Manufacturers who assemble and test small parts want a small robot arm to pick and place them at a bench where people also work. They need a collaborative electric two-finger parallel gripper. The bench has 24 V but no compressed air. Both fingers must close on the same centre, so that a part arrives where the robot expects it.

People will touch the gripper and sometimes get a hand in its way, so it needs rounded outsides and a limited force. They must see its state from around the bench. A setter must be able to lower the force and choose the positions at which "open" and "closed" are reported. He must also be able to change the gripper on the arm without taking it apart. It may hold a part for hours.

The robot's lead is 4.8 mm thick, has ten cores and arrives from the side at the top. Buyers also make their own fingers, each held by one M5 screw. This is a premium tool: precision and life come before price.

| Target | Value |
|---|---|
| Yearly volume | 1,500 |
| Stroke | 6 mm a jaw |
| Grip force, both jaws together | 140 N, adjustable down to 35 N |
| Jaw speed | 30 mm/s |
| Workpiece, held by friction of 0.1 with safety 2 | 0.7 kg |
| Steady force on a trapped hand (ISO/TS 15066) | at most 140 N |
| Repeatability | 0.03 mm |
| Supply | 24 V DC ±10 %, 6 W while holding |
| Surroundings | IP30, air up to 50 °C |
| Width about the robot's axis | within a 105 mm circle |
| Width over the lowest 80 mm, to reach between fixtures | 80 x 60 mm |
| Robot's face to fingertips | at most 175 mm |
| Mass with fingers, without lead | at most 0.75 kg |
| Robot flange | ISO 9409-1-31.5-4-M5 |

**Design reasoning**

**What the force does**

The 140 N is the sum of both jaws, so each finger presses with 70 N. With friction of 0.1 and safety 2 that holds 2 × 0.1 × 70 / (2 × 9.81) = 0.71 kg, just enough. The harder case is one finger meeting something fixed while the other touches nothing. Then one jaw takes the whole force, and I size the load path for that.

**One motor, two jaws**

The jaws must centre, so one motor drives both. A screw with left and right threads would do it. But a 6 mm screw with 2 mm lead climbs at only 7.3° on its 5 mm pitch diameter. With friction of 0.15 (8.5°) it locks, and a trapped hand stays trapped after the robot stops. I take a pinion between two racks instead. In an even grip the rack forces form a pure couple, so the pinion's bearing carries almost nothing. The price is that the grip needs current, since I fit no brake.

The pinion has module 0.5 and 16 teeth, so a pitch radius of 4 mm. It needs 140 × 4 = 560 N mm. A 22 mm brushless motor gives 36 N mm an ampere and is rated at 16 N mm, so it needs a gearhead. Two limits choose the ratio:

- At 50:1 the full grip takes 0.47 A, and 0.47² × 26 ohm = 5.8 W in the winding uses up the supply before the lights are on.
- At 80:1, 30 mm/s means 600 rad/s at the motor, whose back voltage of 21.6 V equals the lowest supply.

I choose 66:1. With 66 % efficiency the grip takes 0.357 A, 12.9 N mm and 3.3 W in a cold winding. At full speed the back voltage is 17.8 V. A hardware trip at the same 0.357 A caps the steady force at 140 N whatever the processor does; at 0.4 A it would let 157 N onto a trapped hand. It only cuts each current pulse short, so that the jaws don't let go of a part at the cap.

The gear motor stands upright on the centre line in a 22.1 mm bore. Thermal paste there leads its heat into the aluminium housing, which matters when it holds for hours.

**Keeping the jaws straight**

The pads grip 9 mm above the fingertips and the racks push about 54 mm higher, so each jaw is tipped by 70 × 54 = 3.8 N m. Jaws in line, each 34 mm long, would need 2 × 34 + 12 = 80 mm between the stops, and the covers would then break the 80 mm limit. In a 40 mm guide they would be 14 mm long, with 271 N at their ends. Side by side, both can be 34 mm long in the same 40 mm, and the end force falls to 112 N. Each jaw's lug then reaches under the other jaw, so that both fingers stand on the centre line.

Plain slides need play, and play under this moment costs repeatability. I use crossed rollers of 3 mm in three rows: rail to jaw, jaw to jaw, jaw to rail. A single row acts as a hinge along the travel, and three hinges in one line let the jaws roll. So there are two tiers, 7 mm apart. A gib with a 0.8° taper behind the back rail takes out the play. Its 4 mm of travel either way moves the rail by about 0.06 mm. The rollers press the housing's walls apart, so the housing is 35 mm wide there and 26 mm above.

The lug joins its jaw over 7.75 mm of width and is 6 mm thick. Bending there is 70 × 38.2 / 46.5 = 58 MPa, or 115 MPa with the whole 140 N on one finger. Its 0.5 mm root blend about doubles that to 230 MPa, against some 400 MPa in fatigue for 16MnCr5, which I need anyway for hard raceways. The rack is a separate piece, because a hob could not run out on the jaw. A shoulder on the jaw sets its mesh.

Steel end plates, 40 mm apart, stop the jaws after 6 mm and keep the cages in. Two inductive switches look at M2 screws in the jaws. Turning a screw moves the reporting point along the stroke.

**A rounded outside that comes off**

I could mill the rounded body as the housing itself. A 2 mm skin of this size is about 32 cm³: 86 g in aluminium and 44 g in glass-filled polyamide, and the metal would be cold and hard to the hand. So a plain milled core hangs from an aluminium carrier inside moulded covers. At 1,500 a year moulds are justified for the covers, while the housing, carrier and adapter stay machined.

The head ring, shoulder, two shells and rim are PA6-GF30 with about 2 mm walls (1.5 mm in the rim) and drafted sides. Corner panels and flaps are unfilled PA6, because their clips and latches must bend. The panels hide the shells' screws. A PC band round the head carries lamps over 320°, so some show from every side. The model still colours it green, which would dim the red; it must become opal. It is broken for about 35° on the service side, where a bulge runs down from the lead to the force switch's flap.

The bearing's retainer, the end plates and the controller's lid are laser-cut stainless steel. Pinion, racks, jaws and rails are case-hardened.

**Changing it on the robot**

An adapter disc goes on the robot first with four M5 screws. The gripper then meets it over two 6 mm sleeves, and four M4 screws go in from below. Their heads lie inside the covers, so the shoulder has four scallops, and the shells have sloped chutes that guide a ball-end key and hold the loose screws. The chutes lean 27.5°, close to what such a key accepts. A rubber plug closes each scallop. Wedged between shoulder and shell it would have no grip all round, so a peg on it sits in a 2.2 mm hole in the shoulder, and the setter pulls it down by its tab before the key goes in. The alternative, taking off the head at every change, is worse. But the lead's plug lies under the head ring, so the lead needs a connector outside, which isn't in the model yet.

**Wires**

The lead enters a notch in the head and lies on a ribbed saddle under a metal cap, which squeezes it by 0.7 mm to keep a pull from the plug; to be tested. Supply uses two pins a pole. A flange board in the head holds fuse, diode and lamp drivers. The controller sits in the core's side. No wire crosses a moving joint. The carrier stays bare, so that the core is earthed through the robot's face; the anodised housing is masked where the two meet.

**Assembly and service**

Gear motor, pinion and retainer go in first. Rails, one end plate, the jaws, the cages and the gib follow, then the second plate. Controller, switches, carrier and flange board come next; then head ring, band and adapter; then shells, panels, shoulder, key plugs, flaps and rim; fingers last. Targets and switches are reached through the lower flap on the service side, which opens fully only with the jaws closed or the finger off.

**Check against the brief**

- Stroke: met, 6 mm.
- Force: 140 N by calculation, still to be shown with the trip at the same force. The 35 N step takes a quarter of the current, where friction counts for more; to be tested. The force switch itself is still to be drawn.
- Speed: not shown yet. At the lowest supply 3.8 V is left for the winding and the diode, so friction may take only about 0.1 A; to be tested. The jaws slow down just before the stops.
- Workpiece: 0.71 kg if the grip reaches its full 140 N, with nothing spare for fast moves beyond the safety factor.
- Trapped hand: 140 N by calculation, with nothing to spare. Between the fingertips it is 70 N. Between one finger and a fixture one jaw takes the whole force, and the trip caps it at 0.357 × 36 × 66 × 0.66 / 4 = 140 N. A lower setting reduces the grip but not the trip. Gears differ, so the trip is set on each gripper against a force gauge, to at most 140 N, once its gears are run in and warm. The full grip has no room below the trip, and whether it still reaches 140 N has to be tested. The workpiece needs 137 N, so the trip's setting and drift must be shown to keep within 3 N.
- Repeatability: to be tested.
- Supply: 3.3 W for a cold winding and 1.2 W for the band. With the winding at 90 °C (4.2 W) and the electronics I estimate the full 6 W; to be tested, and the band dimmed if it is more.
- 50 °C air: to be tested, with the full grip held for hours. I expect a winding near 90 °C.
- IP30: met with the plugs in and the fingers on. The four key openings are about 6.6 mm wide and would admit a 2.5 mm rod; with a plug in, the widest gap, between it and the shell, is about 1.2 mm. With the jaws closed, each also leaves 6 mm of the guide open below, which only the finger's root covers; the manual asks the same of a buyer's own finger.
- Width: met, a circle of about 94.4 mm over the bulge's corners, of 105 mm. Lowest 80 mm: met, about 72 x 50 mm, of 80 x 60 mm.
- Length: met, 157.5 mm of 175 mm.
- Mass: the pieces add up to about 0.68 kg of 0.75 kg, without the components on the boards; to be weighed.
- Fingers: one M5 screw each. Strength and creep of the moulded finger's 4 mm floor must be worked out.
- Flange: met, four M5 on a 31.5 mm circle and a 20 mm spigot. Volume: met, as moulding and milling reach six a working day. Price: not costed.

Two weak spots remain. A power cut, a robot stop or the shut-down of a hot motor can drop the part, and a brake would keep a hand trapped just as the screw would. So the manual demands fingers that reach under any part whose fall could hurt someone, and before release a test must show that the jaws stay put under its weight without current. And with 140 N on one finger I estimate 270 N on the worst roller, about 1,800 MPa, which an endurance test must clear; the buyer must say for how many strokes.

design.py (build123d, millimetres) builds the pieces and their assembly, and ends with product, the parts list, where each made piece names the folder of its shop programs. Its other words: bodies: what moves as one, the first standing still; joins: how the copies of a body hold; joints: a tree, each at 0 in the pose drawn; after: joints that move first; holds_by: the pair that keeps a setting, or hand, or load; flexible: thin and springy; stops: copies that meet at the end of a range; couples: gears, screws, belts and cables; followers: pushed along until they touch; cables: drawn only; order: each copy with the way it comes from, and how far; show: about six seconds of the product at work; stands: false if it is held, hung or bolted down; mounted: what a wall, door or bench holds; comes_out: pulls right out; planet: wheels on a carrier; part_of: the larger machine; limbs: a latch, tab or flap that bends as part of its piece; yearly: how many are made in a year; spec: the ratings, loads, sizes and flows of such a product; drives: what moves each axis; tools: tool points with their payload; unit: two parts of one bought reducer or screw. Part 1 of 3:

FILE: design.py
"""Collaborative electric two-finger parallel gripper, size 40: 6 mm a jaw, 140 N, 24 V.

The fingertips are at z = 0 and the jaws travel along x; the service side is +x. The jaws are drawn open."""

import functools
import math

from build123d import *


DRAFT = 1  # degrees, on moulded walls
SEAM = 0.2  # between neighbouring covers
WALL = 2  # shells, shoulder and head
THIN_WALL = 1.5  # corner panels, rim and flaps

# Body: four arched faces with round corners, narrowing downward
BODY_ROWS = [(42, 32.6, 23.2), (85, 36.2, 25.4), (128, 37.5, 26.5)]  # height, half length, half width
FACE_R, END_R, CORNER_R = 120, 46, 6
BOTTOM_Z, BOTTOM_R = 47, 4.5
SHELL_Z = (51.2, 123.5)  # both ends lie inside the rim and the shoulder
BACKING = 3  # the shell's inner face behind the panels
RIM_EDGE = [(18.2, 56.8), (24, 52.4)]  # x, z: the mitre between rim and panel
PANEL_FACE_TOP, PANEL_PEAK_Z = (28, 108.4), 109.8  # x, z
PANEL_END_EDGE = [(19.3, PANEL_PEAK_Z), (13.9, 107.7), (8, 68.5)]  # y, z
PANEL_CLIPS, PANEL_CLIP_W, PANEL_CLIP_Y, CLIP_BOSS_D = [(25, 62, -1), (29.2, 102, 1)], 3.4, (18.8, 14), 7  # x, z, side of the barb; y of rib and catch
RECESS_ROWS, RECESS_SLOPE, RECESS_BLEND = [(104, 17), (61.8, 11.2)], 33, 1.4  # height and half width of the label recess
RECESS_FLOOR = [(103, 26.0), (65.5, 21.3)]  # height, y
RECESS_RUN_OUT, RECESS_ROUND, RECESS_RISE = (65, 61), 0.8, 0.06  # heights between which its foot runs out; its soft edge; its flanks end so far off the face
LABEL_Z, LABEL_Y, LABEL_SIZE, LABEL_T = 92.3, 23.8, (24, 9.5), 0.5
SCALLOP_AT, SCALLOP_D = (17.5, 25.3), 6.6  # a ball-end key reaches the mounting screws here
SCALLOP_Z, KEY_SLANT, CHUTE_WALL, CHUTE_TOP = 113.5, 27.5, 1.6, 132.3  # the chute that leads the key to the screw, and on which the loose screw rests
KEY_PLUG, KEY_PLUG_Z = (5, 8.2, 2.2, 0.4), (113, 114.8, 118.5, 122.4)  # the tab's width, reach and thickness, and the gap to the scallop's middle; heights of the body's foot, the tab's root, the body's top and the peg's tip
KEY_PEG = (6.2, 2.4, 2.2)  # distance from the scallop's middle, diameter, and the hole's diameter in the shoulder
SHELL_SCREW_X, SHELL_SCREW_Z, SHELL_SCREW_Y, BACK_WELL_Y = 28.6, 84, 2, 9  # under the panels
SHELL_RIBS_Z, SHELL_PEG_X, SHELL_PEG_D = (75.5, 108), 15, 3
PRY_HALF, PRY_Y = 7.6, (19.2, 21.6)
HOOK_Y, HOOK_T, HOOK_HALF, HOOK_BARB, HOOK_Z = 20.7, 0.9, 4.5, 0.75, (48.1, 49.8)  # the rim's snap hooks
HOOK_ROOM = (18.3, 47.8)  # y, z: a recess in the rim's floor, into which a hook's tip swings
LIP_RIB_X, LIP_RIB_Y, LIP_RIB_Z = (11.4, 12.6), (18.4, 20), 53  # in the rim, behind the shells' lower edge
LAMP_Y, LAMP_Z, PIPE_D, PIPE_X = 2.9, 93.8, 3.5, (21.4, 36.5)
PIPE_RIBS, PIPE_PLAY, PIPE_PRESS = 6, 0.2, 0.08  # crush ribs
WINDOW_HALF, WINDOW_Z, WINDOW_R, SILL_SLOPE = 7.5, (99, 116), 4.5, 40  # behind the switch flap

# Head, light band and shoulder
HEAD_R, HEAD_TOP, HEAD_EDGE_R, HEAD_TAPER = 45, 156, 5, 1.8
BAND_Z, BAND_END_Y, BAND_TONGUE = (129.5, 134), 13.4, 1.1
TONGUE_R, BAND_PLAY, BAND_WEB = (42.9, 43.8), 0.3, 0.8
ROOM_R = 42.9  # inside the head
BULGE_X, BULGE_HALF, BULGE_R, BULGE_BLEND, BULGE_Z = 46.9, 10.4, 5.6, 3, 119.4
CONE, CONE_EDGE_R = [(44.9, 123.7), (24, 112)], 5  # radius, height
DISH_R, DISH_Z = 32, 147.3  # the recess for the adapter
HEAD_SCREW_R, WELL_D, WELL_Z = 39.4, 7, 142
NOTCH_HALF, NOTCH_Z, NOTCH_R = 6.4, 146.4, 3
NOTCH_FLARE_X, NOTCH_MOUTH = (42.3, 48), (12.6, 144.4, 6)  # the mouth: half width, height of its floor, corner radius
CHEEK_X, NOTCH_WALL = 39.2, (1.5, 0.3)  # the wall at the cheeks' inner end: its thickness, and its gap under the cap
CAP_HALF, CAP_X, CAP_NOSE_R, CAP_EDGE_R, CAP_SLOPE = 6.2, (33, 44.6), 2, 0.8, 35
CAP_SCREW, EAR_Z, EAR_R = (35.8, 9.8), (152.5, 154), 2.8
LEAD_D, LEAD_NIP, LEAD_X, CORE_D = 4.8, 0.4, (37.5, 43), 0.7  # the robot's lead, from its jacket's end to the notch's mouth
SADDLE_X, SADDLE_RIBS_X, SADDLE_RIB = 38.6, (39.4, 40.7, 42), (0.6, 0.3)  # the ribs' width and height
STRIP_R, STRIP_H, LED_COUNT, LED_PITCH = 41.9, 5, 45, 7.1  # the lamp strip, pitch in degrees
PILOT_D, PASS_D, BOSS_D = 1.8, 2.5, 4.4  # for 2.2 mm thread-forming screws

# Flaps
FLAP_PIN, PIN_PRESS, PIN_PLAY = (1.5, 14), 0.05, 0.2
DOME_ROWS = [(121, 10.3, 46.8), (116, 10.3, 46.8), (111, 10.1, 46.5), (106.5, 9.6, 45.7), (102.5, 8.7, 44.5), (99.4, 7.3, 42.9), (97.3, 5.4, 40.7), (96.2, 3.2, 38.2)]  # height, half width, crown x
DOME_BACK_X, DOME_FULL = 33, 1.5
DOME_HINGE, DOME_LUG_Y, DOME_LUG_R, DOME_OPEN = (44.8, 121), (5.1, 7), 1.6, 85  # open, it clears a straight screwdriver
GROOVE_PITCH, GROOVE_W, GROOVE_DEPTH, GROOVE_TOP = 2.2, 1.1, 0.6, 103.3
DETENT_X, DETENT_ROOT_X, DETENT_HALF, DETENT_T = 33.7, 40.6, 2.2, 0.85
NUB, NUB_RAMP, NUB_PRELOAD, SILL_X = 0.5, 36, 0.2, 34.85  # the nub stands behind the sill's inner edge, and the tongue is drawn into the sill by its preload
DOOR_EDGE = [(9.6, 68.5), (17.1, 52.4)]  # y, z
DOOR_HINGE, KNUCKLE_R, SEAT_HALF, DOOR_OPEN = (27.2, 48.9), 2, 3, 95  # the seam below is straight, so that the flap can swing
LATCH_HALF, LATCH_X, LATCH_Z, LATCH_T = 4.3, (26.5, 32.7), 64.1, 1.1  # behind the pry notch
LATCH_GAP, LATCH_CATCH, LATCH_TAB = 1.3, 0.65, 1.1

# Fingers
FINGER_ROWS = [(46, 15.7, 31.1), (31, 14.3, 30.2), (15, 11.2, 25.7), (0, 7.7, 16.9)]  # height, half width at the pad, back x
FINGER_SIDE, FINGER_CROWN_R, FINGER_CORNER_R, FINGER_TIP_R = 11, 60, 4.4, 4
FINGER_INNER_X, PAD_SEAT_X, FINGER_STEP_Z = 13.7, 11.1, (18.4, 20.8)
FINGER_FLOOR, FINGER_PEG = 4, (2.4, 2.5)  # between lug and bush; two pegs in the lug's pin holes
BUSH_D, BUSH_NIP = (5.2, 7), 0.1  # the bush is as long as the thinnest moulded floor, and limits what the screw's 4.3 N m squeeze it
BUSH_FLANGE, BUSH_REACH, BUSH_R = (11, 10, 2), 5.6, 1.2  # width, height, thickness; it reaches so far below the screw, where a grip pries
SLOTS_Y, SLOT_W, SLOT_Z = (2.2, 6.6), 3, (19, 33.9)
SIDE_POCKET_Y, SIDE_POCKET_Z = 9.9, (24, 44.4)
STRIP_ROWS, STRIP_T, KEY_HOLE_D = [(46, 6.7), (25, 5.8), (8.8, 4.1)], 1.2, 4.6  # height, half width
CLIP_T, CLIP_BARB, CLIP_PLAY, CLIP_ROOM = 1.1, 0.6, 0.2, 0.85
STRIP_CLIP_Z, STRIP_CLIP_X, STRIP_CLIP_W, STRIP_PEG_Z, STRIP_PEG_D, STRIP_ROOT_X = 33.1, 21.6, 2.4, 16, 2, (28.6, 29.9)
PAD_CLIP_Z, PAD_CLIP_X, PAD_CLIP_W = 12, 19, 4.6
PAD_X, PAD_ROWS, PAD_TIP_R, PAD_HEEL_R, PAD_EDGE_R = 6.2, [(0.8, 7.4), (19.4, 11.4)], 5, 3, 1.6  # height, half width
PAD_LUG_Y, PAD_LUG_Z = (4.2, 5.8), (9, 15)

# Core
CORE_HALF, CORE_Z = (20, 13), (48.8, 136)
FOOT_HALF, FOOT_TOP = 17.5, 72  # the housing is wider round the guide, whose rollers press its walls apart
STROKE = 6
JAW_Y, JAW_Z, JAW_STEP, JAW_LIP = (0.3, 7.8), (47.2, 60.5), 1, (0.05, 0.4)  # the lips close the seam between the jaws
LUG_X, LUG_Z, LUG_HOLE_Z, LUG_PIN, LUG_PIN_D, LUG_GAP, LUG_ROOT_R = 14, 35.7, 41.3, (5, 2.75), 2.5, 0.3, 0.5
ROLLER_D, ROLLER_PITCH, TIERS_Z, CAGE = 3, 3.6, (50.3, 57.3), (0.4, 5)  # two tiers of three rows, so that no jaw can roll
OUTER_ROW, MIDDLE_ROW = (9, 36.6), (8, 38)  # rollers, length of the cage; the end plates keep the cages in step
RELIEF_W, RELIEF_DEPTH = 0.5, 2.15  # at the root of each raceway, from the row's middle
RAIL_Y, RAIL_REBATE, RAIL_SCREWS_X = (8.4, 11.6), (10.5, 48.7), (-8, 0, 8)  # the rebate clears the rim: y, z
RAIL_SCREW_SEAT, RAIL_HEAD_D = 14.6, 5
GIB, GIB_SLOPE, GIB_TRAVEL = (32, 1.1), 0.8, 4  # length, mean thickness; its travel each way sets the back rail by 0.055
CHANNEL_R, RACK_ROOM, ROOF_Z = 0.5, 8.3, 67
MODULE, TEETH, BACKLASH, TEETH_Z, TOOTH_CHAMFER = 0.5, 16, 0.05, (60.8, 65.7), 0.4
RACK_GAPS, RACK_HALF, RACK_RAISED, RACK_SCREW_X = 9, 12.8, 7.6, 10.4
RACK_BACK_Y, RACK_FOOT, RACK_CORNER_R = 6.8, (1.7, 1.6), 2.1  # its back lies against a shoulder, which sets the mesh; the feet's inner y and height
BEARING, JOURNAL_D = (6, 13, 5), 6.008  # 686, on an m5 seat
CLIP_GROOVE, CLIP_ROOM_D = (5.7, 0.8), 11.8  # DIN 471
PINION_TOP, PINION_SHOULDER_D = 74.1, 6.7
SHAFT_D, SHAFT_FLAT, SHAFT_L, PILOT = 4, 1.5, 15, (10, 1.5)  # the gearhead's output
DRIVE_D, GEARHEAD_Z, GEARHEAD_L, MOTOR_L, GEARHEAD_SCREW_X, RATIO = 22, 76, 28, 28, 8.5, 66
MOTOR_BORE, LEAD_WAY, LEAD_IN = 22.1, (4, 129), 0.3  # thermal paste in the close bore leads the motor's heat into the housing
MOTOR_TAB = (12, 3.8, 2)  # the lead's outlet: reach, half width, and height to each side of the motor's end; it clocks the motor in the lead's way
TORQUE_CONSTANT, GRIP_AMPS, TRIP_AMPS, GEAR_EFFICIENCY = 36, 0.357, 0.357, 0.66  # N mm an ampere; the trip caps the force on a trapped hand; gearhead and racks together
RETAINER, RETAINER_HOLE_D, RETAINER_SCREW_X = (34, 15.4, 1), 11.2, 14
END_PLATE_T, END_PLATE_HALF, END_PLATE_TOP, END_SCREW_Y, END_SCREW_Z = 2, 13.6, FOOT_TOP, 10.6, 66
TARGET_L, TARGET_OUT, TARGET_GAP = 12, 3, 0.2  # as set for the stroke's ends; screwed out by up to a stroke, a target reports a gripped part
SENSOR_D, SENSOR_L, CLAMP, CLAMP_Z = 4, 25, (4.2, 16, 5), 60  # a key reaches clamp and targets through the sensor flap
SENSOR_LEAD_STAGGER, SENSOR_LEAD_BOW = 1, (2, 6)  # the switches' leads: each one's shift along x between the light pipes; x and y by which they pass the switch plug
BAY_HALF, BAY_X, BAY_Z, BOARD_X = 10.5, 12.5, 79, 14
CONTROLLER, CONTROLLER_Z, CONTROLLER_SCREWS = (20, 48, 1), 103.5, [(7.3, 118.2), (-7.3, 82.6)]  # y, z
SPACER_L, LID_T, LID_Z, SWITCH_Z = 5, 1, 76.5, 103
PLUG_D, PLUG_SQUEEZE, PLUG_STEM, PLUG_STEM_D, PLUG_BEAD_D = 5, 0.3, 20, (6.6, 5), 5.8
LINK_AT, MOTOR_SOCKET_Z, MOTOR_LEAD_Z = (-3.4, 117.6), 124.4, 133.2
CARRIER_SCREW, CARRIER_PINS, CARRIER_PIN, CARRIER_PIN_DEPTH = 10, [(-16, -8), (-16, 8)], (3, 8), 5
PIN_FITS = (-0.02, 0.03)  # the dowels' holes in housing and carrier
END_THREAD, BOARD_THREAD, CARRIER_THREAD, RACK_THREAD, TARGET_THREAD, GEARHEAD_THREAD, RETAINER_THREAD, PEG_HOLE_DEPTH = 4.8, 3.7, 7.5, 3.1, 9.7, 4, 4.8, 3.2

# Flange
CARRIER_HALF, CARRIER_TOP, ARM_W, ARM_ROOT_R = 23.5, 139.5, 5.6, 4.5
MOUNT_AT, POST_D, POST_FLAT_Y, MOUNT_Z, MOUNT_SEAT_Z = 17, 11.6, 12.2, 147.5, 142.5
SLEEVE, SLEEVE_SEAT, REAMER_RUN = (6, 4.2, 4.8), 2.5, 0.6
MOUNT_HEAD_D, COUNTERSINK_D = 7.6, 6.72
ADAPTER_D, ADAPTER_T, ADAPTER_BORE = 63, 10, 12
ROBOT_PCD, ROBOT_PIN_D, ROBOT_SPIGOT, ROBOT_HEAD = 31.5, 5, (20, 2), (9.5, 5.5)  # ISO 9409-1-31.5-4-M5
FLANGE_BOARD_Z, FLANGE_BOARD_T, FLANGE_BOARD_X, FLANGE_BOARD_HALF = 140.5, 1.6, (-6, 24.2, 37), (10.5, 14)
FLANGE_SCREWS, BOARD_PAD_D = [(19.5, -5.4), (19.5, 5.4), (-2.5, 0)], 5
LEAD_SOCKET_X, ROW_X, SENSOR_SOCKET_Y, STRIP_SOCKET_AT = 26.5, 28.5, 9.2, (34, 5)

SOCKET = (2.9, 4.25, 3)  # JST SH, 1 mm pitch: thickness, length, depth of the mouth
PLUG_L = 5

TAP_DRILL = {2: 1.6, 2.5: 2.05, 3: 2.5, 4: 3.3, 5: 4.2}
CLEARANCE = {2: 2.4, 2.5: 2.9, 3: 3.4, 4: 4.5, 5: 5.5}
FAR = 70  # beyond every piece
SIDES = (-1, 1)
UP = (Align.CENTER, Align.CENTER, Align.MIN)
DOWN = (Align.CENTER, Align.CENTER, Align.MAX)

PITCH_R = MODULE * TEETH / 2
JAW_MID_Y = sum(JAW_Y) / 2
ROW_Y = (JAW_Y[1] + RAIL_Y[0]) / 2
GUIDE_Z = sum(TIERS_Z) / 2  # of the rails' screws and the targets
SENSOR_X = CORE_HALF[0] + END_PLATE_T + SENSOR_D / 2
SENSOR_Z = GUIDE_Z + 1.9 + TARGET_GAP  # over the head of an M2 screw
HEAD_SCREWS = [(sx * HEAD_SCREW_R / math.sqrt(2), sy * HEAD_SCREW_R / math.sqrt(2)) for sx in SIDES for sy in SIDES]
MOUNTS = [(sx * MOUNT_AT, sy * MOUNT_AT) for sx in SIDES for sy in SIDES]
SLEEVE_MOUNTS = [(x, y) for x, y in MOUNTS if x == y]
CARRIER_SCREWS = [(sx * CARRIER_SCREW, sy * CARRIER_SCREW) for sx in SIDES for sy in SIDES]
CHUTE_HALF = SCALLOP_D / 2 + CHUTE_WALL + 0.4
PIPE_COLLAR_Z = PIPE_X[1] - PIPE_X[0] - WALL - 0.3
CAP_LOW_Z = DISH_Z + 0.2
RACK_X = -STROKE / 2
JAW_END_X = CORE_HALF[0] - STROKE
BOARD_FACE_X = BOARD_X + CONTROLLER[2]
FINGER_FLOOR_X = CORE_HALF[0] + FINGER_FLOOR
FINGER_SEAT_X = FINGER_FLOOR_X + BUSH_FLANGE[2]
BUSH_L = FINGER_FLOOR - BUSH_NIP
LUG_PINS = [(s * LUG_PIN[0], LUG_HOLE_Z + s * LUG_PIN[1]) for s in SIDES]  # y, z on the left jaw
CLAMP_X = SENSOR_X + 0.2
STRIP_START = 180 - LED_PITCH * LED_COUNT / 2
ROBOT_SCREWS = [(ROBOT_PCD / 2 * x, ROBOT_PCD / 2 * y) for x, y in ((1, 0), (0, 1), (-1, 0), (0, -1))]
ROBOT_PIN = (ROBOT_PCD / 2 / math.sqrt(2), -ROBOT_PCD / 2 / math.sqrt(2))


# Plain bodies that the pieces are built from


def at_x(x):
    """A sketch plane across x: its axes are y and z."""
    return Plane.YZ.offset(x)


def at_y(y):
    """A sketch plane across y: its axes are x and z, and it faces -y."""
    return Plane.XZ.offset(-y)


def at_z(z):
    return Plane.XY.offset(z)


def tan(degrees):
    return math.tan(math.radians(degrees))


def block(x, y, z):
    """A box between two values on each axis."""
    return Solid.make_box(*(abs(b - a) for a, b in (x, y, z)), Plane(origin=(min(x), min(y), min(z))))


def pin(start, end, d, end_d=None):
    """A cylinder, or a cone, between two points."""
    way = Vector(end) - Vector(start)
    plane = Plane(origin=start, z_dir=way)
    return Solid.make_cone(d / 2, end_d / 2, way.length, plane) if end_d else Solid.make_cylinder(d / 2, way.length, plane)


def drafted_pin(start, end, d, angle=DRAFT):
    """A boss or a core pin of diameter d at its free end, which widens toward its start."""
    return pin(start, end, d + 2 * tan(angle) * math.dist(start, end), d)


def outline(points):
    """A face through points (u, v) or (u, v, corner radius)."""
    with BuildSketch(mode=Mode.PRIVATE) as sketch:
        corners = [p[:2] for p in points]
        turn = sum(a[0] * b[1] - a[1] * b[0] for a, b in zip(corners, corners[1:] + corners[:1]))
        Polygon(*(corners if turn > 0 else corners[::-1]), align=None)
        for p in points:
            if len(p) == 3:
                fillet(sketch.vertices().sort_by_distance((*p[:2], 0))[0], p[2])
    return sketch.face()


def prism(plane, points, depth, taper=0):
    """An outline drawn on a plane and extruded; a positive taper narrows it."""
    with BuildPart(mode=Mode.PRIVATE) as body:
        extrude(plane * outline(points), depth, taper=taper)
    return body.part


def turned(points):
    """An outline of (radius, height) revolved about z."""
    with BuildPart(mode=Mode.PRIVATE) as body:
        revolve(Plane.XZ * outline(points), Axis.Z)
    return body.part


def both_sides(points):
    """A half outline completed by its mirrored half."""
    return [*points, *((-p[0], *p[1:]) for p in reversed(points))]


def tapped(at, way, size, depth):
    """A blind tapped hole: the thread, two pitches of drilled hole beyond it, and the drill's point."""
    r, drilled = TAP_DRILL[size] / 2, depth + 2 * (size - TAP_DRILL[size])
    return Plane(origin=at, z_dir=way) * turned([(0, 0), (size / 2, 0), (size / 2, depth), (r, depth), (r, drilled), (0, drilled + r * tan(20))])


def body_section(z, a, b, inset):
    """The body's outline at height z, half length a and half width b, moved in by inset."""
    face_centre, end_centre = Vector(0, b - FACE_R, z), Vector(a - END_R, 0, z)
    span, near, far = end_centre - face_centre, FACE_R - CORNER_R, END_R - CORNER_R
    along = (near**2 - far**2 + span.length**2) / (2 * span.length)
    corner = face_centre + span.normalized() * along + Vector(span.Y, -span.X).normalized() * math.sqrt(near**2 - along**2)
    to_face, to_end, r = (corner - face_centre).normalized(), (corner - end_centre).normalized(), CORNER_R - inset
    quarter = [corner + to_end * r, corner + (to_face + to_end).normalized() * r, corner + to_face * r]
    half = [*quarter, Vector(0, b - inset, z), *(Vector(-p.X, p.Y, z) for p in reversed(quarter)), Vector(inset - a, 0, z)]
    ring = [*half, *(Vector(-p.X, -p.Y, z) for p in half), half[0]]
    return Wire([Edge.make_three_point_arc(*ring[k:k + 3]) for k in range(0, 16, 2)])


@functools.cache
def skin(inset=0):
    """The body's outer form, or one that lies inset under it."""
    return Solid.make_loft([body_section(*row, inset) for row in BODY_ROWS])


@functools.cache
def foot(inset=0):
    """The lower end of the body, with its rounded bottom edge."""
    with BuildPart(mode=Mode.PRIVATE) as body:
        add(skin(inset))
        add(block((-FAR, FAR), (-FAR, FAR), (BOTTOM_Z + inset, DOOR_EDGE[0][1] + 8)), mode=Mode.INTERSECT)
        fillet(body.faces().sort_by(Axis.Z)[0].edges(), BOTTOM_R - inset)
    return body.part


def grown(points, by):
    """The corners of an outline whose sides are moved out by so much; corner radii stay."""
    ring = [Vector(p[:2]) for p in points]
    side = math.copysign(1, sum(a.cross(b).Z for a, b in zip(ring, ring[1:] + ring[:1])))
    moved = []
    for k, p in enumerate(ring):
        n, m = (Vector(d.Y, -d.X).normalized() * side for d in (p - ring[k - 1], ring[(k + 1) % len(ring)] - p))
        q = p + (n + m) * (by / (1 + n.dot(m)))
        moved.append((q.X, q.Y, *points[k][2:]))
    return moved


def rim_zone(grow=0):
    """All below the rim's upper edge."""
    return prism(at_y(FAR), grown(both_sides([*RIM_EDGE, (FAR, RIM_EDGE[1][1]), (FAR, 0)]), grow), 2 * FAR)


def door_zone(grow=0, top=None, corner=(2,)):
    """The end of the body that a sensor flap takes up."""
    (top_y, top_z), (low_y, low_z) = DOOR_EDGE
    edge = both_sides([(top_y - 0.4, top or top_z, *corner), (low_y, low_z), (low_y, 0)])
    return prism(at_x(DOOR_HINGE[0] - KNUCKLE_R - grow), grown(edge, grow), FAR)


def panel_end_zone(grow=0):
    """A front corner panel, as seen along x."""
    (peak_y, peak_z), (top_y, top_z), (low_y, low_z) = PANEL_END_EDGE
    (door_top_y, door_top_z), (door_low_y, door_low_z) = DOOR_EDGE
    edge = [(-40, peak_z + 8), (-peak_y, peak_z), (-top_y, top_z, 2), (-low_y, low_z), (0.4 - door_top_y, door_top_z), (-door_low_y, door_low_z), (-40, door_low_z)]
    return prism(at_x(0), grown(edge, grow), FAR)


def panel_zone(grow=0):
    """The front corner of the body that a panel takes up."""
    edge = [RIM_EDGE[0], (*PANEL_FACE_TOP, 2), (33.3, PANEL_PEAK_Z), (40, PANEL_PEAK_Z + 1), (40, RIM_EDGE[1][1]), RIM_EDGE[1]]
    return prism(at_y(0), grown(edge, grow), FAR) & panel_end_zone(grow)


RECESS_TILT = math.degrees(math.atan2(RECESS_FLOOR[0][1] - RECESS_FLOOR[1][1], RECESS_FLOOR[0][0] - RECESS_FLOOR[1][0]))
LABEL_PLANE = Plane(origin=(0, -LABEL_Y, LABEL_Z), x_dir=(1, 0, 0), z_dir=(0, -1, -tan(RECESS_TILT)))


def between(rows, z):
    """The value at height z on the straight line through two rows of height and value."""
    (a, u), (b, v) = rows
    return u + (v - u) * (z - a) / (b - a)


def recess_section(z, share):
    """Across the label recess at a share of its depth: an arched floor, and flanks that flow into the face."""
    face = -min(p.Y for p, _ in skin().find_intersection_points(Axis((0, 0, z), (0, 1, 0))))
    full = face - between(RECESS_FLOOR, z)
    depth, half = (full + RECESS_RISE) * share, between(RECESS_ROWS, z) + RECESS_ROUND * (1 - 1.5 * (1 - share) ** 2)
    flat = half - 2 * RECESS_ROUND - full * tan(35)
    at = lambda x, down: Vector(x, down - RECESS_RISE - face + x**2 / (2 * FACE_R), z)
    left, right = (Edge.make_bezier(at(s * flat, depth), at(s * (flat + half) / 2, depth), at(s * (flat + half) / 2, 0), at(s * half, 0)) for s in SIDES)
    outside = Wire.make_polygon([at(half, 0), at(half, -4), at(-half, -4), at(-half, 0)], close=False)
    return Wire([left, Edge.make_three_point_arc(at(-flat, depth), at(0, depth), at(flat, depth)), right, *outside.edges()])


def label_recess():
    """The hollow in the front face, which deepens downward and runs out at its foot."""
    top, (deepest, end) = RECESS_ROWS[0][0] + 1, RECESS_RUN_OUT
    trough = Solid.make_loft([recess_section(z, 1) for z in (top, (top + deepest) / 2, deepest)])
    return trough + Solid.make_loft([recess_section(deepest + (end - deepest) * k / 4, math.cos(k * math.pi / 8) ** 2) for k in range(5)])


def recess_back(depth):
    """The label recess as it bulges inside the shell, behind a wall of this depth."""
    (top_z, top_half), (low_z, low_half) = RECESS_ROWS
    edge = both_sides([(top_half, top_z + 2), (low_half, low_z, 6.4 + 1.3 * depth)])
    floor = Vector(0, FACE_R / math.cos(math.radians(RECESS_TILT)) - RECESS_FLOOR[0][1], RECESS_FLOOR[0][0])
    lean = Vector(0, -tan(RECESS_TILT), 1) * 50
    with BuildPart(mode=Mode.PRIVATE) as hollow:
        add(prism(at_y(-28).reverse(), [(p[0], -p[1], *p[2:]) for p in grown(edge, 1.3 * depth + 4 * tan(RECESS_SLOPE))], 8.2 + depth, RECESS_SLOPE))
        add(Solid.make_cylinder(FACE_R - depth, 100, Plane(floor - lean, x_dir=(1, 0, 0), z_dir=lean)), mode=Mode.SUBTRACT)
        fillet(max(hollow.faces().filter_by(GeomType.CYLINDER), key=lambda f: f.area).edges().filter_by(lambda e: e.center().Z < top_z - 4), RECESS_BLEND)
    return hollow.part


def head_plan(inset=0):
    """The round head with its bulge on the service side, at the light band."""
    with BuildSketch(mode=Mode.PRIVATE) as plan:
        Circle(HEAD_R - inset)
        with Locations((BULGE_X - inset, 0)):
            RectangleRounded(30, 2 * (BULGE_HALF - inset), BULGE_R - inset, align=(Align.MAX, Align.CENTER))
        fillet(plan.vertices().filter_by(lambda v: abs(math.hypot(v.X, v.Y) - HEAD_R + inset) < 1e-4 and abs(v.Y) > 1 and v.X > 0), BULGE_BLEND + inset)
    return plan.face()


@functools.cache
def head_form(inset=0):
    """The head ring's outside, or a form that lies inset under it."""
    with BuildPart(mode=Mode.PRIVATE) as form:
        extrude(at_z(BAND_Z[0]) * head_plan(inset), HEAD_TOP - inset - BAND_Z[0], taper=HEAD_TAPER)
        fillet(form.faces().sort_by(Axis.Z)[-1].edges(), HEAD_EDGE_R - inset - 0.4)
    return form.part


@functools.cache
def shoulder_form(inset=0):
    """The bowl under the light band with its bulge, or a form that lies inset under it."""
    edge = grown([(0, BAND_Z[0] + inset), (HEAD_R, BAND_Z[0] + inset), (*CONE[0], CONE_EDGE_R - inset), CONE[1], (0, CONE[1][1])], -inset)
    with BuildPart(mode=Mode.PRIVATE) as form:
        add(turned([(0, p[1]) if p[0] < 10 else p for p in edge]))
        with BuildSketch(at_z(BAND_Z[0])):
            with Locations((BULGE_X - inset, 0)):
                RectangleRounded(30, 2 * (BULGE_HALF - inset), BULGE_R - inset, align=(Align.MAX, Align.CENTER))
        extrude(amount=(BULGE_Z + inset if inset else CONE[1][1] + 1) - BAND_Z[0], taper=0.6)
        if not inset:
            flanks = form.edges().filter_by(lambda e: e.center().X > 30 and abs(e.center().Y) > BULGE_HALF - 2 and e.bounding_box().size.Z > 0.5)
            fillet(flanks.filter_by(lambda e: e.geom_type != GeomType.LINE or e.length < 10), BULGE_BLEND)
            add(block((30, FAR), (-15, 15), (0, BULGE_Z)), mode=Mode.SUBTRACT)
    return form.part


def band_gap():
    """Where the head ring leaves room for the light band."""
    return block((-FAR, FAR), (-FAR, FAR), (BAND_Z[0] - 5, BAND_Z[1])) - block((0, FAR), (-BAND_END_Y, BAND_END_Y), (0, HEAD_TOP))


def band_rebate():
    """The groove in head ring and shoulder that takes the band's tongues."""
    low, high = BAND_Z[0] - BAND_TONGUE - 0.1, BAND_Z[1] + BAND_TONGUE + 0.1
    inner, outer = ROOM_R - 0.5, TONGUE_R[1] + BAND_PLAY
    return turned([(inner, low), (outer, low), (outer, high), (inner, high)]) - block((0, FAR), (-BAND_END_Y, BAND_END_Y), (0, HEAD_TOP))


@functools.cache
def dome(inset=0):
    """The switch flap's outside, or a form that lies inset under it."""
    sections = []
    for k, (z, half, crown) in enumerate(DOME_ROWS):
        down = k / (len(DOME_ROWS) - 1)
        z, half, reach = z + inset * down**2.5, half - inset * (1 - 0.55 * down**3), crown - inset * (1 - 0.55 * down**3) - DOME_BACK_X
        sides = [Edge.make_bezier((DOME_BACK_X, s * half, z), (DOME_BACK_X + reach, 0.96 * s * half, z), (DOME_BACK_X + reach, 0, z), weights=[1, DOME_FULL, 1]) for s in SIDES]
        sections.append(Wire([*sides, Edge.make_line((DOME_BACK_X, half, z), (DOME_BACK_X, -half, z))]))
    return Solid.make_loft(sections)


def finger_section(z, half, back, inset):
    """The finger across its length: sides that lean in toward a crowned back."""
    r, start = max(FINGER_CORNER_R - inset, 1.5), PAD_SEAT_X - 3
    out = Vector(math.sin(math.radians(FINGER_SIDE)), math.cos(math.radians(FINGER_SIDE)))
    along, crown = Vector(out.Y, -out.X), Vector(back - FINGER_CROWN_R, 0, z)
    line = Vector(PAD_SEAT_X, half, z) - out * (inset + r)
    reach = (line - crown).dot(along)
    corner = line + along * (math.sqrt(reach**2 - (line - crown).length ** 2 + (FINGER_CROWN_R - inset - r) ** 2) - reach)
    radial, side = (corner - crown).normalized(), corner + out * r
    a, b, c, d = side + along * ((start - side.X) / along.X), side, corner + (out + radial).normalized() * r, corner + radial * r
    e, f, g, h = (Vector(p.X, -p.Y, z) for p in (d, c, b, a))
    arc, straight = Edge.make_three_point_arc, Edge.make_line
    return Wire([straight(a, b), arc(b, c, d), arc(d, (back - inset, 0, z), e), arc(e, f, g), straight(g, h), straight(h, a)])


@functools.cache
def finger_loft(inset=0):
    """The finger before its tip is rounded, or a form that lies inset under its sides and back."""
    return Solid.make_loft([finger_section(z, half, back, inset * (1 + 0.15 * (z < 10))) for z, half, back in FINGER_ROWS])


def strip_zone(grow=0):
    """The part of the finger's back that the strip covers."""
    (top_z, top_half), (mid_z, mid_half), (low_z, low_half) = STRIP_ROWS
    with BuildPart(mode=Mode.PRIVATE) as zone:
        with BuildSketch(at_x(PAD_SEAT_X)):
            with BuildLine():
                for s in SIDES:
                    ThreePointArc((s * (top_half + grow), top_z + 1), (s * (mid_half + grow), mid_z), (s * (low_half + grow), low_z))
                ThreePointArc((-low_half - grow, low_z), (0, low_z - 3.5 - grow), (low_half + grow, low_z))
                Line((-top_half - grow, top_z + 1), (top_half + grow, top_z + 1))
            make_face()
        extrude(amount=25)
    return zone.part


def root_draft():
    """What the draft takes off the finger's root."""
    root = FINGER_ROWS[0][0]
    return prism(at_y(FAR), [(PAD_SEAT_X, root - 0.01), (40, root - (40 - PAD_SEAT_X) * tan(0.6)), (40, root + 2), (PAD_SEAT_X, root + 2)], 2 * FAR)


def finger_inner_side(shift=0):
    """All that lies in front of the finger's stepped inner face."""
    low, high = FINGER_STEP_Z
    return prism(at_y(FAR), [(-FAR, -FAR), (PAD_SEAT_X + shift, -FAR), (PAD_SEAT_X + shift, low), (FINGER_INNER_X + shift, high, 3), (FINGER_INNER_X + shift, FAR), (-FAR, FAR)], 2 * FAR)


@functools.cache
def finger_form():
    with BuildPart(mode=Mode.PRIVATE) as form:
        add(finger_loft())
        fillet(form.faces().sort_by(Axis.Z)[0].edges().filter_by(lambda e: e.center().X > PAD_SEAT_X - 2.5), FINGER_TIP_R)
        add([finger_inner_side(), root_draft()], mode=Mode.SUBTRACT)
    return form.part


def pad_form(inset=0):
    (tip_z, tip_half), (heel_z, heel_half) = PAD_ROWS
    edge = grown(both_sides([(tip_half, tip_z, PAD_TIP_R - inset), (heel_half, heel_z, PAD_HEEL_R - min(inset, 1.5))]), -inset)
    with BuildPart(mode=Mode.PRIVATE) as form:
        extrude(at_x(PAD_SEAT_X) * outline(edge), PAD_X + inset - PAD_SEAT_X, taper=2 * DRAFT)
        if not inset:
            fillet(form.faces().sort_by(Axis.X)[0].edges(), PAD_EDGE_R)
    return form.part


# Collision cover


def notch_outline(half, floor, radius):
    """A U that is open at the top."""
    top = HEAD_TOP + 2
    return both_sides([(half + (top - floor) * tan(DRAFT), top), (half, floor, radius)])


def notch_wall():
    """Across the notch and up to the cap: it keeps chips and wires off the flange board, on both sides of the lead."""
    (thickness, gap), (heel_x, heel_z), low = NOTCH_WALL, cap_slope(CAP_LOW_Z), NOTCH_Z - 1
    top = lambda x: (x, heel_z + (x - heel_x) * tan(CAP_SLOPE) - gap)
    lean = (top(CHEEK_X)[1] - low) * tan(2 * DRAFT)
    return prism(at_y(FAR), [(CHEEK_X, low), (CHEEK_X + thickness, low), top(CHEEK_X + thickness - lean), top(CHEEK_X + lean)], 2 * FAR)


def head_notch():
    """The opening for the robot's lead under the cable cap, with its flared mouth."""
    start, throat = DISH_R + WALL + 0.6, (NOTCH_HALF, NOTCH_Z, NOTCH_R)
    sections = zip((start, *NOTCH_FLARE_X), (throat, throat, NOTCH_MOUTH))
    return Solid.make_loft([(at_x(x) * outline(notch_outline(*sizes))).outer_wire() for x, sizes in sections], ruled=True) - notch_wall()


def lead_plane():
    """Across the lead at its jacket's end, with z outward and y up. The lead lies along the cap's underside, which nips it."""
    x, z = cap_slope(CAP_LOW_Z)
    axis_z = z + (LEAD_X[0] - x) * tan(CAP_SLOPE) - (LEAD_D / 2 - LEAD_NIP) / math.cos(math.radians(CAP_SLOPE))
    return Plane(origin=(LEAD_X[0], 0, axis_z), x_dir=(0, 1, 0), z_dir=(1, 0, tan(CAP_SLOPE)))


def lead_groove():
    """The half-round seat of the lead in the saddle, with the ribs that bite into its jacket."""
    width, height = SADDLE_RIB
    trough = lambda r: prism(lead_plane().offset(-1.5), both_sides([(r, LEAD_D / 2), (r, -r, r - 0.01)]), 10.5)
    ribs = [block((x - width / 2, x + width / 2), (-FAR, FAR), (0, HEAD_TOP)) for x in SADDLE_RIBS_X]
    return [trough(LEAD_D / 2 - height), *(trough(LEAD_D / 2) - ribs).solids()]


def head_hollows():
    """All that is sunk into the head ring from above."""
    top, x, y = HEAD_TOP + 2, *CAP_SCREW
    hollows = [turned([(0, DISH_Z), (DISH_R, DISH_Z), (DISH_R + 0.15, HEAD_TOP - 0.6), (DISH_R + 2.75, top), (0, top)])]
    hollows.append(prism(at_x(DISH_R - 2), both_sides([(NOTCH_HALF + 0.3, top), (NOTCH_HALF + 0.1, DISH_Z)]), 5))
    with BuildPart(mode=Mode.PRIVATE) as seat:
        with BuildSketch(Plane(origin=(x, 0, EAR_Z[0]))):
            SlotCenterToCenter(2 * y, 2 * EAR_R + 0.3, rotation=90)
        extrude(amount=top - EAR_Z[0], taper=-DRAFT)
    wells = [drafted_pin((*at, top), (*at, WELL_Z), WELL_D - 0.5) for at in HEAD_SCREWS]
    return [*hollows, seat.part, *wells]


def make_head_ring():
    with BuildPart() as ring:
        add(head_form())
        add([head_form(HEAD_R - ROOM_R), band_gap(), band_rebate()], mode=Mode.SUBTRACT)

        # Inside: the dish for the adapter, the screw wells, the seats of the cable cap, the notch's cheeks and the lead's saddle
        with BuildPart(mode=Mode.PRIVATE) as inner:
            add(turned([(0, DISH_Z - WALL), (DISH_R + WALL, DISH_Z - WALL), (DISH_R + WALL + 0.2, HEAD_TOP), (0, HEAD_TOP)]))
            add([drafted_pin((*at, HEAD_TOP), (*at, CARRIER_TOP), WELL_D + 2) for at in HEAD_SCREWS])
            with BuildSketch(at_z(DISH_Z - WALL)):
                with PolarLocations(DISH_R + WALL + 1, 4, start_angle=45):
                    Rectangle(4, 5)
            extrude(amount=HEAD_TOP - DISH_Z + WALL, taper=-DRAFT)
            with BuildSketch(Plane(origin=(CAP_SCREW[0] - 0.6, 0, EAR_Z[0] - WALL))):
                SlotCenterToCenter(2 * CAP_SCREW[1], 2 * EAR_R + 3.4, rotation=90)
            extrude(amount=HEAD_TOP - EAR_Z[0] + WALL, taper=-DRAFT)
            add([drafted_pin((CAP_SCREW[0], s * CAP_SCREW[1], EAR_Z[0]), (CAP_SCREW[0], s * CAP_SCREW[1], DISH_Z - 0.5), 5) for s in SIDES])
            add(prism(at_x(CHEEK_X), notch_outline(NOTCH_HALF + WALL, NOTCH_Z - WALL, NOTCH_R + WALL), 8))
            half, low = LEAD_D / 2 + WALL, FLANGE_BOARD_Z + 1
            add(prism(at_y(half), [(SADDLE_X, low), (BULGE_X, low + (BULGE_X - SADDLE_X) * tan(CAP_SLOPE)), (BULGE_X, NOTCH_Z + 1), (SADDLE_X, NOTCH_Z + 1)], 2 * half))
            add(head_form(1.2), mode=Mode.INTERSECT)
        add(inner.part)
        add([*head_hollows(), head_notch(), *lead_groove()], mode=Mode.SUBTRACT)

        with BuildSketch(at_z(CARRIER_TOP - 1)):
            with Locations(*MOUNTS):
                Circle(POST_D / 2 + 0.2)
            with Locations(*HEAD_SCREWS):
                Circle(PASS_D / 2)
            with Locations(*[(CAP_SCREW[0], s * CAP_SCREW[1]) for s in SIDES]):
                Circle(PILOT_D / 2)
        extrude(amount=HEAD_TOP - CARRIER_TOP, mode=Mode.SUBTRACT)
    return ring.part


def post_passages():
    """Where the shoulder's posts pass the band's inner wall."""
    return [drafted_pin((*at, BAND_Z[0] - 2), (*at, CORE_Z[1]), BOSS_D + 1) for at in HEAD_SCREWS]


def make_light_band():
    """A channel that is open below; the lamp strip lies in it, on the inner wall."""
    (low, high), tongue, (inner, outer) = BAND_Z, BAND_TONGUE, TONGUE_R
    top, web, wall_end = high + tongue, high + tongue - BAND_WEB, (low + high - STRIP_H) / 2 - 0.3
    with BuildPart() as band:
        with BuildSketch(Plane.XZ):
            outside = [(inner + 0.1, low - tongue), (outer, low - tongue), (outer, low), (HEAD_R, low), (HEAD_R - 0.1, high), (outer, high), (outer, top)]
            inside = [(STRIP_R - 1.1, top), (STRIP_R - 1, wall_end), (STRIP_R - 0.1, wall_end), (STRIP_R - 0.02, web), (inner, web)]
            Polygon(*outside, *inside, align=None)
        revolve(axis=Axis.Z)
        add(prism(at_x(0), both_sides([(BAND_END_Y + BAND_PLAY + 0.15, top + 1), (BAND_END_Y + BAND_PLAY, low - tongue - 1)]), FAR), mode=Mode.SUBTRACT)
        add(post_passages(), mode=Mode.SUBTRACT)
    return band.part


def dome_hinge_slots():
    x, z = DOME_HINGE
    return [block((x - DOME_LUG_R - 0.3, FAR), (s * (DOME_LUG_Y[0] - 0.15), s * (DOME_LUG_Y[1] + 0.15)), (BULGE_Z - 1, z + DOME_LUG_R + 0.2)) for s in SIDES]


def dome_pin_hole():
    """Blind toward the front; the pin goes in from behind."""
    x, z = DOME_HINGE
    return pin((x, 20, z), (x, -DOME_LUG_Y[0], z), FLAP_PIN[0] + PIN_PLAY)


def scallops():
    return [pin((sx * SCALLOP_AT[0], sy * SCALLOP_AT[1], CONE[1][1] - 1), (sx * SCALLOP_AT[0], sy * SCALLOP_AT[1], SHELL_Z[1]), SCALLOP_D - 0.1, SCALLOP_D + 0.2) for sx in SIDES for sy in SIDES]


def make_shoulder():
    x, z = DOME_HINGE
    with BuildPart() as shoulder:
        add(shoulder_form())
        add([shoulder_form(HEAD_R - ROOM_R), band_rebate()], mode=Mode.SUBTRACT)

        # Inside: four screw posts and the hinge block
        with BuildPart(mode=Mode.PRIVATE) as inner:
            add([drafted_pin((*at, CONE[1][1]), (*at, CORE_Z[1]), BOSS_D, 0.8) for at in HEAD_SCREWS])
            add(block((x - DOME_LUG_R - 1.2, BULGE_X), (-BULGE_HALF, BULGE_HALF), (BULGE_Z, z + DOME_LUG_R + 1.2)))
            add(shoulder_form(1) + block((-FAR, FAR), (-FAR, FAR), (BAND_Z[0] - 1, HEAD_TOP)), mode=Mode.INTERSECT)
        add(inner.part)
        add([drafted_pin((*at, CORE_Z[1]), (*at, CORE_Z[1] - 11), PILOT_D - 0.2, 0.6) for at in HEAD_SCREWS], mode=Mode.SUBTRACT)

        add(skin(-SEAM), mode=Mode.SUBTRACT)
        add([*scallops(), *key_peg_holes()], mode=Mode.SUBTRACT)
        add([*dome_hinge_slots(), dome_pin_hole()], mode=Mode.SUBTRACT)

        # The bulge's edge is rounded about the hinge, and ends in the flat on which the open flap stops
        r, lean = z - BULGE_Z + SEAM, math.radians(DOME_OPEN)
        corner, flat = Vector(x + r * math.tan(lean / 2), z - r), Vector(math.cos(lean), math.sin(lean)) * 10
        edge = [(x - 1, z - r), (corner.X, corner.Y, r), (corner.X + flat.X, corner.Y + flat.Y), (FAR, corner.Y + flat.Y), (FAR, z - 5), (x - 1, z - 5)]
        add(prism(at_y(15), edge, 30), mode=Mode.SUBTRACT)
    return shoulder.part


def key_plane(side):
    """At the foot of a chute, with z along its floor and y toward the core."""
    return Plane(origin=(side * SCALLOP_AT[0], -SCALLOP_AT[1], SCALLOP_Z), x_dir=(1, 0, 0), z_dir=(0, tan(KEY_SLANT), 1))


def key_groove(side, wall=0):
    """The slanted groove in the shell behind a scallop, or its back."""
    r = SCALLOP_D / 2 - 0.2
    with BuildPart(mode=Mode.PRIVATE) as groove:
        with BuildSketch(key_plane(side).offset(-6)):
            with Locations((0, wall)):
                SlotOverall(20, 2 * (r + wall), rotation=90, align=(Align.MAX, Align.CENTER))
        extrude(amount=36)
    return groove.part


def chute_zone(side):
    """Above the shell's edge, all that lies behind the lips of a chute."""
    return (key_plane(side) * block((-CHUTE_HALF, CHUTE_HALF), (0.2 - SCALLOP_D / 2, FAR), (-FAR, FAR))) & block((-FAR, FAR), (-FAR, 0), (SHELL_Z[1] - 0.5, HEAD_TOP))


def key_peg_holes():
    """In the shoulder, outside the scallops."""
    y = SCALLOP_AT[1] + KEY_PEG[0]
    return [pin((sx * SCALLOP_AT[0], sy * y, CONE[1][1]), (sx * SCALLOP_AT[0], sy * y, SHELL_Z[1]), KEY_PEG[2]) for sx in SIDES for sy in SIDES]


def make_key_plug():
    """About the middle of a front scallop. Its body fills the scallop, its tab lies under the shoulder's cone, and its peg holds it there."""
    (width, reach, thick, gap), (low, root, top, tip), (peg_y, peg_d, _) = KEY_PLUG, KEY_PLUG_Z, KEY_PEG
    under = lambda y: root + y / 2  # just below the cone
    with BuildPart() as plug:
        add(prism(at_x(-width / 2), [(-gap, under(gap) - thick), (-gap, under(gap)), (-reach, under(reach), 0.6), (-reach, under(reach) - thick, 0.6)], width))
        add(pin((0, 0, low), (0, 0, top), SCALLOP_D - 0.5) & block((-SCALLOP_D, SCALLOP_D), (-SCALLOP_D, -gap), (low - 1, top + 1)))
        start = under(peg_y) - thick / 2
        add(Pos(0, -peg_y, 0) * turned([(0, start), (peg_d / 2, start), (peg_d / 2, tip - 0.8), (peg_d / 2 - 0.4, tip), (0, tip)]))
    return plug.part


def shell_openings():
    """The openings behind the three flaps."""
    door = door_zone(-1.2, DOOR_EDGE[0][1] + 1.3)
    (low, high), x = WINDOW_Z, SILL_X + 0.1
    window = prism(at_x(SILL_X - 5), [(1, low), (-WINDOW_HALF, low, WINDOW_R), (-WINDOW_HALF, high), (1, high)], 10)
    lead_in = prism(at_y(1), [(x, low), (x + 3, low - 3 * tan(SILL_SLOPE)), (x + 3, low + 1), (x, low + 1)], DETENT_HALF + 1.4)  # for the flap's detent
    return [door, door.mirror(Plane.YZ), window, lead_in]


def shell_wells(seat):
    return [drafted_pin((s * SHELL_SCREW_X, -30, SHELL_SCREW_Z), (s * SHELL_SCREW_X, -seat, SHELL_SCREW_Z), 4.5, 0.6) for s in SIDES]


def pipe_hole():
    return pin((PIPE_X[1] - 6, -LAMP_Y, LAMP_Z), (FAR, -LAMP_Y, LAMP_Z), PIPE_D)


def clip_plane(x, z, side):
    """Across the middle of a panel's clip, with x along it and the barb's side up; the origin lies on that side of the tongue."""
    return Plane(origin=(x, 0, z + side * (CLIP_T + CLIP_ROOM) / 2), x_dir=(0, 1, 0), z_dir=(side, 0, 0))


def clip_slots():
    """The shell's slots for the panels' clips, with a lead-in that presses the barb aside."""
    (rib, catch), half, slots = PANEL_CLIP_Y, PANEL_CLIP_W / 2 + 0.1, []
    profile = [(-30, -CLIP_T - CLIP_ROOM - 0.2), (-catch, -CLIP_T - CLIP_ROOM), (-catch, 0.05), (1.6 - rib, 0.1), (0.2 - rib, CLIP_BARB + 0.2), (-30, CLIP_BARB + 0.35)]
    for s in SIDES:
        for x, z, side in PANEL_CLIPS:
            width = prism(at_y(-catch), [(s * x + u * half, z + v) for u, v in ((-1, -3), (1, -3), (1, 3), (-1, 3))], 16, -0.6)
            slots.append(prism(clip_plane(s * x, z, side).offset(-3), profile, 6) & width)
    return slots

def shell_half(seat, hole_d):
    """A shell as it lies in front; its screw wells end at y = -seat, with holes of hole_d."""
    mirrored = lambda zone: [zone, zone.mirror(Plane.YZ)]
    floor = THIN_WALL + 0.1
    covered = [*mirrored(panel_zone(0.1)), *mirrored(door_zone(0.15, corner=())), rim_zone(0.1)]
    backed = [*mirrored(panel_zone(1.4)), *mirrored(door_zone(1.4) & block((0, FAR), (-FAR, -LATCH_HALF - 2), (0, HEAD_TOP))), rim_zone(1.5)]
    with BuildPart(mode=Mode.PRIVATE) as room:
        add(skin(WALL))
        add(backed, mode=Mode.SUBTRACT)
        add(skin(BACKING))
        add([recess_back(WALL), *(key_groove(s, CHUTE_WALL) for s in SIDES)], mode=Mode.SUBTRACT)
    with BuildPart(mode=Mode.PRIVATE) as shell:
        add(skin())
        add(covered, mode=Mode.SUBTRACT)
        add(skin(floor))
        add(room.part, mode=Mode.SUBTRACT)
        add(prism(at_x(-FAR), [(0, SHELL_Z[0]), (0, SHELL_Z[1]), (-40, SHELL_Z[1] - 40 * tan(0.6)), (-40, SHELL_Z[0] + 40 * tan(0.6))], 2 * FAR), mode=Mode.INTERSECT)
        add(shell_openings(), mode=Mode.SUBTRACT)
        add(block((-PRY_HALF - 1, PRY_HALF + 1), (-FAR, 0), (0, RIM_EDGE[0][1] + 0.1)), mode=Mode.SUBTRACT)

        # Inside: ribs and pegs that bear on the core, bosses, and ledges that keep the sensor flaps in their seats
        with BuildPart(mode=Mode.PRIVATE) as inner:
            with BuildSketch(at_y(-CORE_HALF[1])):
                with Locations(*[(0, z) for z in SHELL_RIBS_Z]):
                    Rectangle(2 * SHELL_PEG_X - 3, 1)
            extrude(amount=15, taper=-0.6)
            for s in SIDES:
                add(drafted_pin((s * SHELL_PEG_X, -28, SHELL_RIBS_Z[0]), (s * SHELL_PEG_X, 2.5 - CORE_HALF[1], SHELL_RIBS_Z[0]), SHELL_PEG_D - 0.1, 0.6))
                add(drafted_pin((s * SHELL_SCREW_X, -28, SHELL_SCREW_Z), (s * SHELL_SCREW_X, 0, SHELL_SCREW_Z), 6.8, 0.6))
                add([drafted_pin((s * x, -28, z), (s * x, -PANEL_CLIP_Y[1], z), CLIP_BOSS_D) for x, z, _ in PANEL_CLIPS])
                with BuildSketch(at_y(0)):
                    with Locations((s * (SHELL_SCREW_X + 5), SHELL_SCREW_Z)):
                        Rectangle(6, 1.2)
                extrude(amount=20, taper=-0.6)
                with BuildSketch(at_y(3 - DOOR_EDGE[1][0])):
                    with Locations((s * (DOOR_HINGE[0] - 0.6), SHELL_Z[0] + 0.7)):
                        Rectangle(2.6, 1.4)
                extrude(amount=8, taper=-0.6)
            add(block((-PRY_HALF - 2, PRY_HALF + 2), (-FAR, HOOK_T - HOOK_Y), (RIM_EDGE[0][1] + 0.1, RIM_EDGE[0][1] + 1.7)))
            add(skin(floor + 0.2), mode=Mode.INTERSECT)
            add(recess_back(1), mode=Mode.SUBTRACT)
        add(inner.part)

        # Two chutes go on up to the mounting screws
        below_top = prism(at_x(-FAR), [(0, CHUTE_TOP + 0.15), (-40, CHUTE_TOP + 0.15 - 40 * tan(0.6)), (-40, 0), (0, 0)], 2 * FAR)
        add([key_groove(s, CHUTE_WALL) & chute_zone(s) & below_top for s in SIDES])

        # The hook for the rim
        low, high = HOOK_Z
        with BuildSketch(at_x(-HOOK_HALF)):
            root = RIM_EDGE[0][1] + 1
            Polygon((-HOOK_Y, root), (-HOOK_Y, high), (-HOOK_Y - HOOK_BARB, high), (-HOOK_Y - HOOK_BARB, high - 0.3), (0.1 - HOOK_Y, low), (HOOK_T - HOOK_Y, low), (HOOK_T - HOOK_Y, root), align=None)
        extrude(amount=2 * HOOK_HALF)

        add([label_recess(), *(key_groove(s) for s in SIDES)], mode=Mode.SUBTRACT)
        with BuildSketch(LABEL_PLANE):
            SlotOverall(LABEL_SIZE[0] + 0.4, LABEL_SIZE[1] + 0.4)
        extrude(amount=3, mode=Mode.SUBTRACT)
        add([*shell_wells(seat), *clip_slots(), pipe_hole()], mode=Mode.SUBTRACT)
        with BuildSketch(at_y(1)):
            with Locations(*[(s * SHELL_SCREW_X, SHELL_SCREW_Z) for s in SIDES]):
                Circle(hole_d / 2)
        extrude(amount=30, mode=Mode.SUBTRACT)
    return shell.part


def make_front_shell():
    with BuildPart() as shell:
        add(shell_half(SHELL_SCREW_Y, PASS_D))
    return shell.part


def make_back_shell():
    with BuildPart() as shell:
        add(shell_half(BACK_WELL_Y, PILOT_D))
        mirror(about=Plane.XZ, mode=Mode.REPLACE)
    return shell.part


@functools.cache
def make_right_panel():
    with BuildPart() as panel:
        add(skin())
        add(panel_zone(-SEAM / 2), mode=Mode.INTERSECT)
        add(skin(THIN_WALL), mode=Mode.SUBTRACT)

        # Two clips, whose sloped barbs draw the panel in and let go under a blade
        rib, catch = PANEL_CLIP_Y
        tongue = [(-30, -CLIP_T), (1.8 - catch, -CLIP_T), (1.8 - catch, -0.3), (0.55 - catch, CLIP_BARB), (0.25 - catch, CLIP_BARB), (-catch, 0), (-rib, 0), (-rib, CLIP_BARB), (-30, CLIP_BARB)]
        add([prism(clip_plane(*clip).offset(-PANEL_CLIP_W / 2), tongue, PANEL_CLIP_W) & skin(THIN_WALL / 2) for clip in PANEL_CLIPS])
    return panel.part


def make_left_panel():
    with BuildPart() as panel:
        add(make_right_panel())
        mirror(about=Plane.YZ, mode=Mode.REPLACE)
    return panel.part


def pry_windows():
    """Under the ledges for the shells' hooks; a blade frees the hooks through them."""
    return [block((-PRY_HALF, PRY_HALF), (s * PRY_Y[0], s * PRY_Y[1]), (BOTTOM_Z - 1, HOOK_Z[1] + 0.05)) for s in SIDES]


def hook_rooms():
    y, z = HOOK_ROOM
    return [block((-HOOK_HALF - 0.5, HOOK_HALF + 0.5), (s * y, s * PRY_Y[0]), (z, HOOK_Z[1])) for s in SIDES]


def make_bottom_rim():
    x, z = DOOR_HINGE
    with BuildPart() as rim:
        add(foot())
        add(rim_zone(-SEAM / 2), mode=Mode.INTERSECT)
        add([foot(THIN_WALL), door_zone(SEAM / 2), door_zone(SEAM / 2).mirror(Plane.YZ)], mode=Mode.SUBTRACT)
        for s in SIDES:
            ledge = [(s * PRY_Y[1], BOTTOM_Z), (s * PRY_Y[1], HOOK_Z[1] + 0.05), (s * (HOOK_Y + 0.05), HOOK_Z[1] + 0.05), (s * (HOOK_Y + 0.05), HOOK_Z[1] + 1.2), (s * 23, HOOK_Z[1] + 4.6), (s * 23, BOTTOM_Z)]
            add(prism(at_x(-PRY_HALF), ledge, 2 * PRY_HALF) & foot(THIN_WALL / 2))

            # Ribs that take the shell's lower edge between them and the wall
            back, face = LIP_RIB_Y
            rib = [(back - 0.2, BOTTOM_Z), (back, LIP_RIB_Z), (face - 0.6, LIP_RIB_Z), (face, SHELL_Z[0] + 0.8), (face, SHELL_Z[0] - 0.3), (24, SHELL_Z[0] - 0.3), (24, BOTTOM_Z)]
            add([prism(at_x(start), [(s * y, height) for y, height in rib], LIP_RIB_X[1] - LIP_RIB_X[0]) & foot(THIN_WALL / 2) for start in (LIP_RIB_X[0], -LIP_RIB_X[1])])

        # Open seats for the pins of the sensor flaps
        with BuildSketch(at_y(SEAT_HALF)) as seats:
            r, slot = z - BOTTOM_Z, (FLAP_PIN[0] + PIN_PLAY) / 2
            for s in SIDES:
                add(outline([(s * (x - 3.4), BOTTOM_Z), (s * (x + r), BOTTOM_Z, r - 0.01), (s * (x + r), z + 1), (s * (x - r), z + 1), (s * (x - r), z - 0.4), (s * (x - 3.4), z - 0.4)]))
                with Locations((s * x, z + 2)):
                    SlotCenterToCenter(4, 2 * slot, rotation=90, mode=Mode.SUBTRACT)
        extrude(seats.sketch, amount=2 * SEAT_HALF)

        with BuildSketch(at_z(BOTTOM_Z)):
            RectangleRounded(2 * CORE_HALF[0] + 0.6, 2 * RAIL_REBATE[0] + 0.3, 0.5)
        extrude(amount=THIN_WALL, mode=Mode.SUBTRACT)
        add([*pry_windows(), *hook_rooms()], mode=Mode.SUBTRACT)
    return rim.part


def door_pin_holes():
    x, z = DOOR_HINGE
    return [pin((x, s * SEAT_HALF, z), (x, s * 25, z), FLAP_PIN[0] - PIN_PRESS) for s in SIDES]
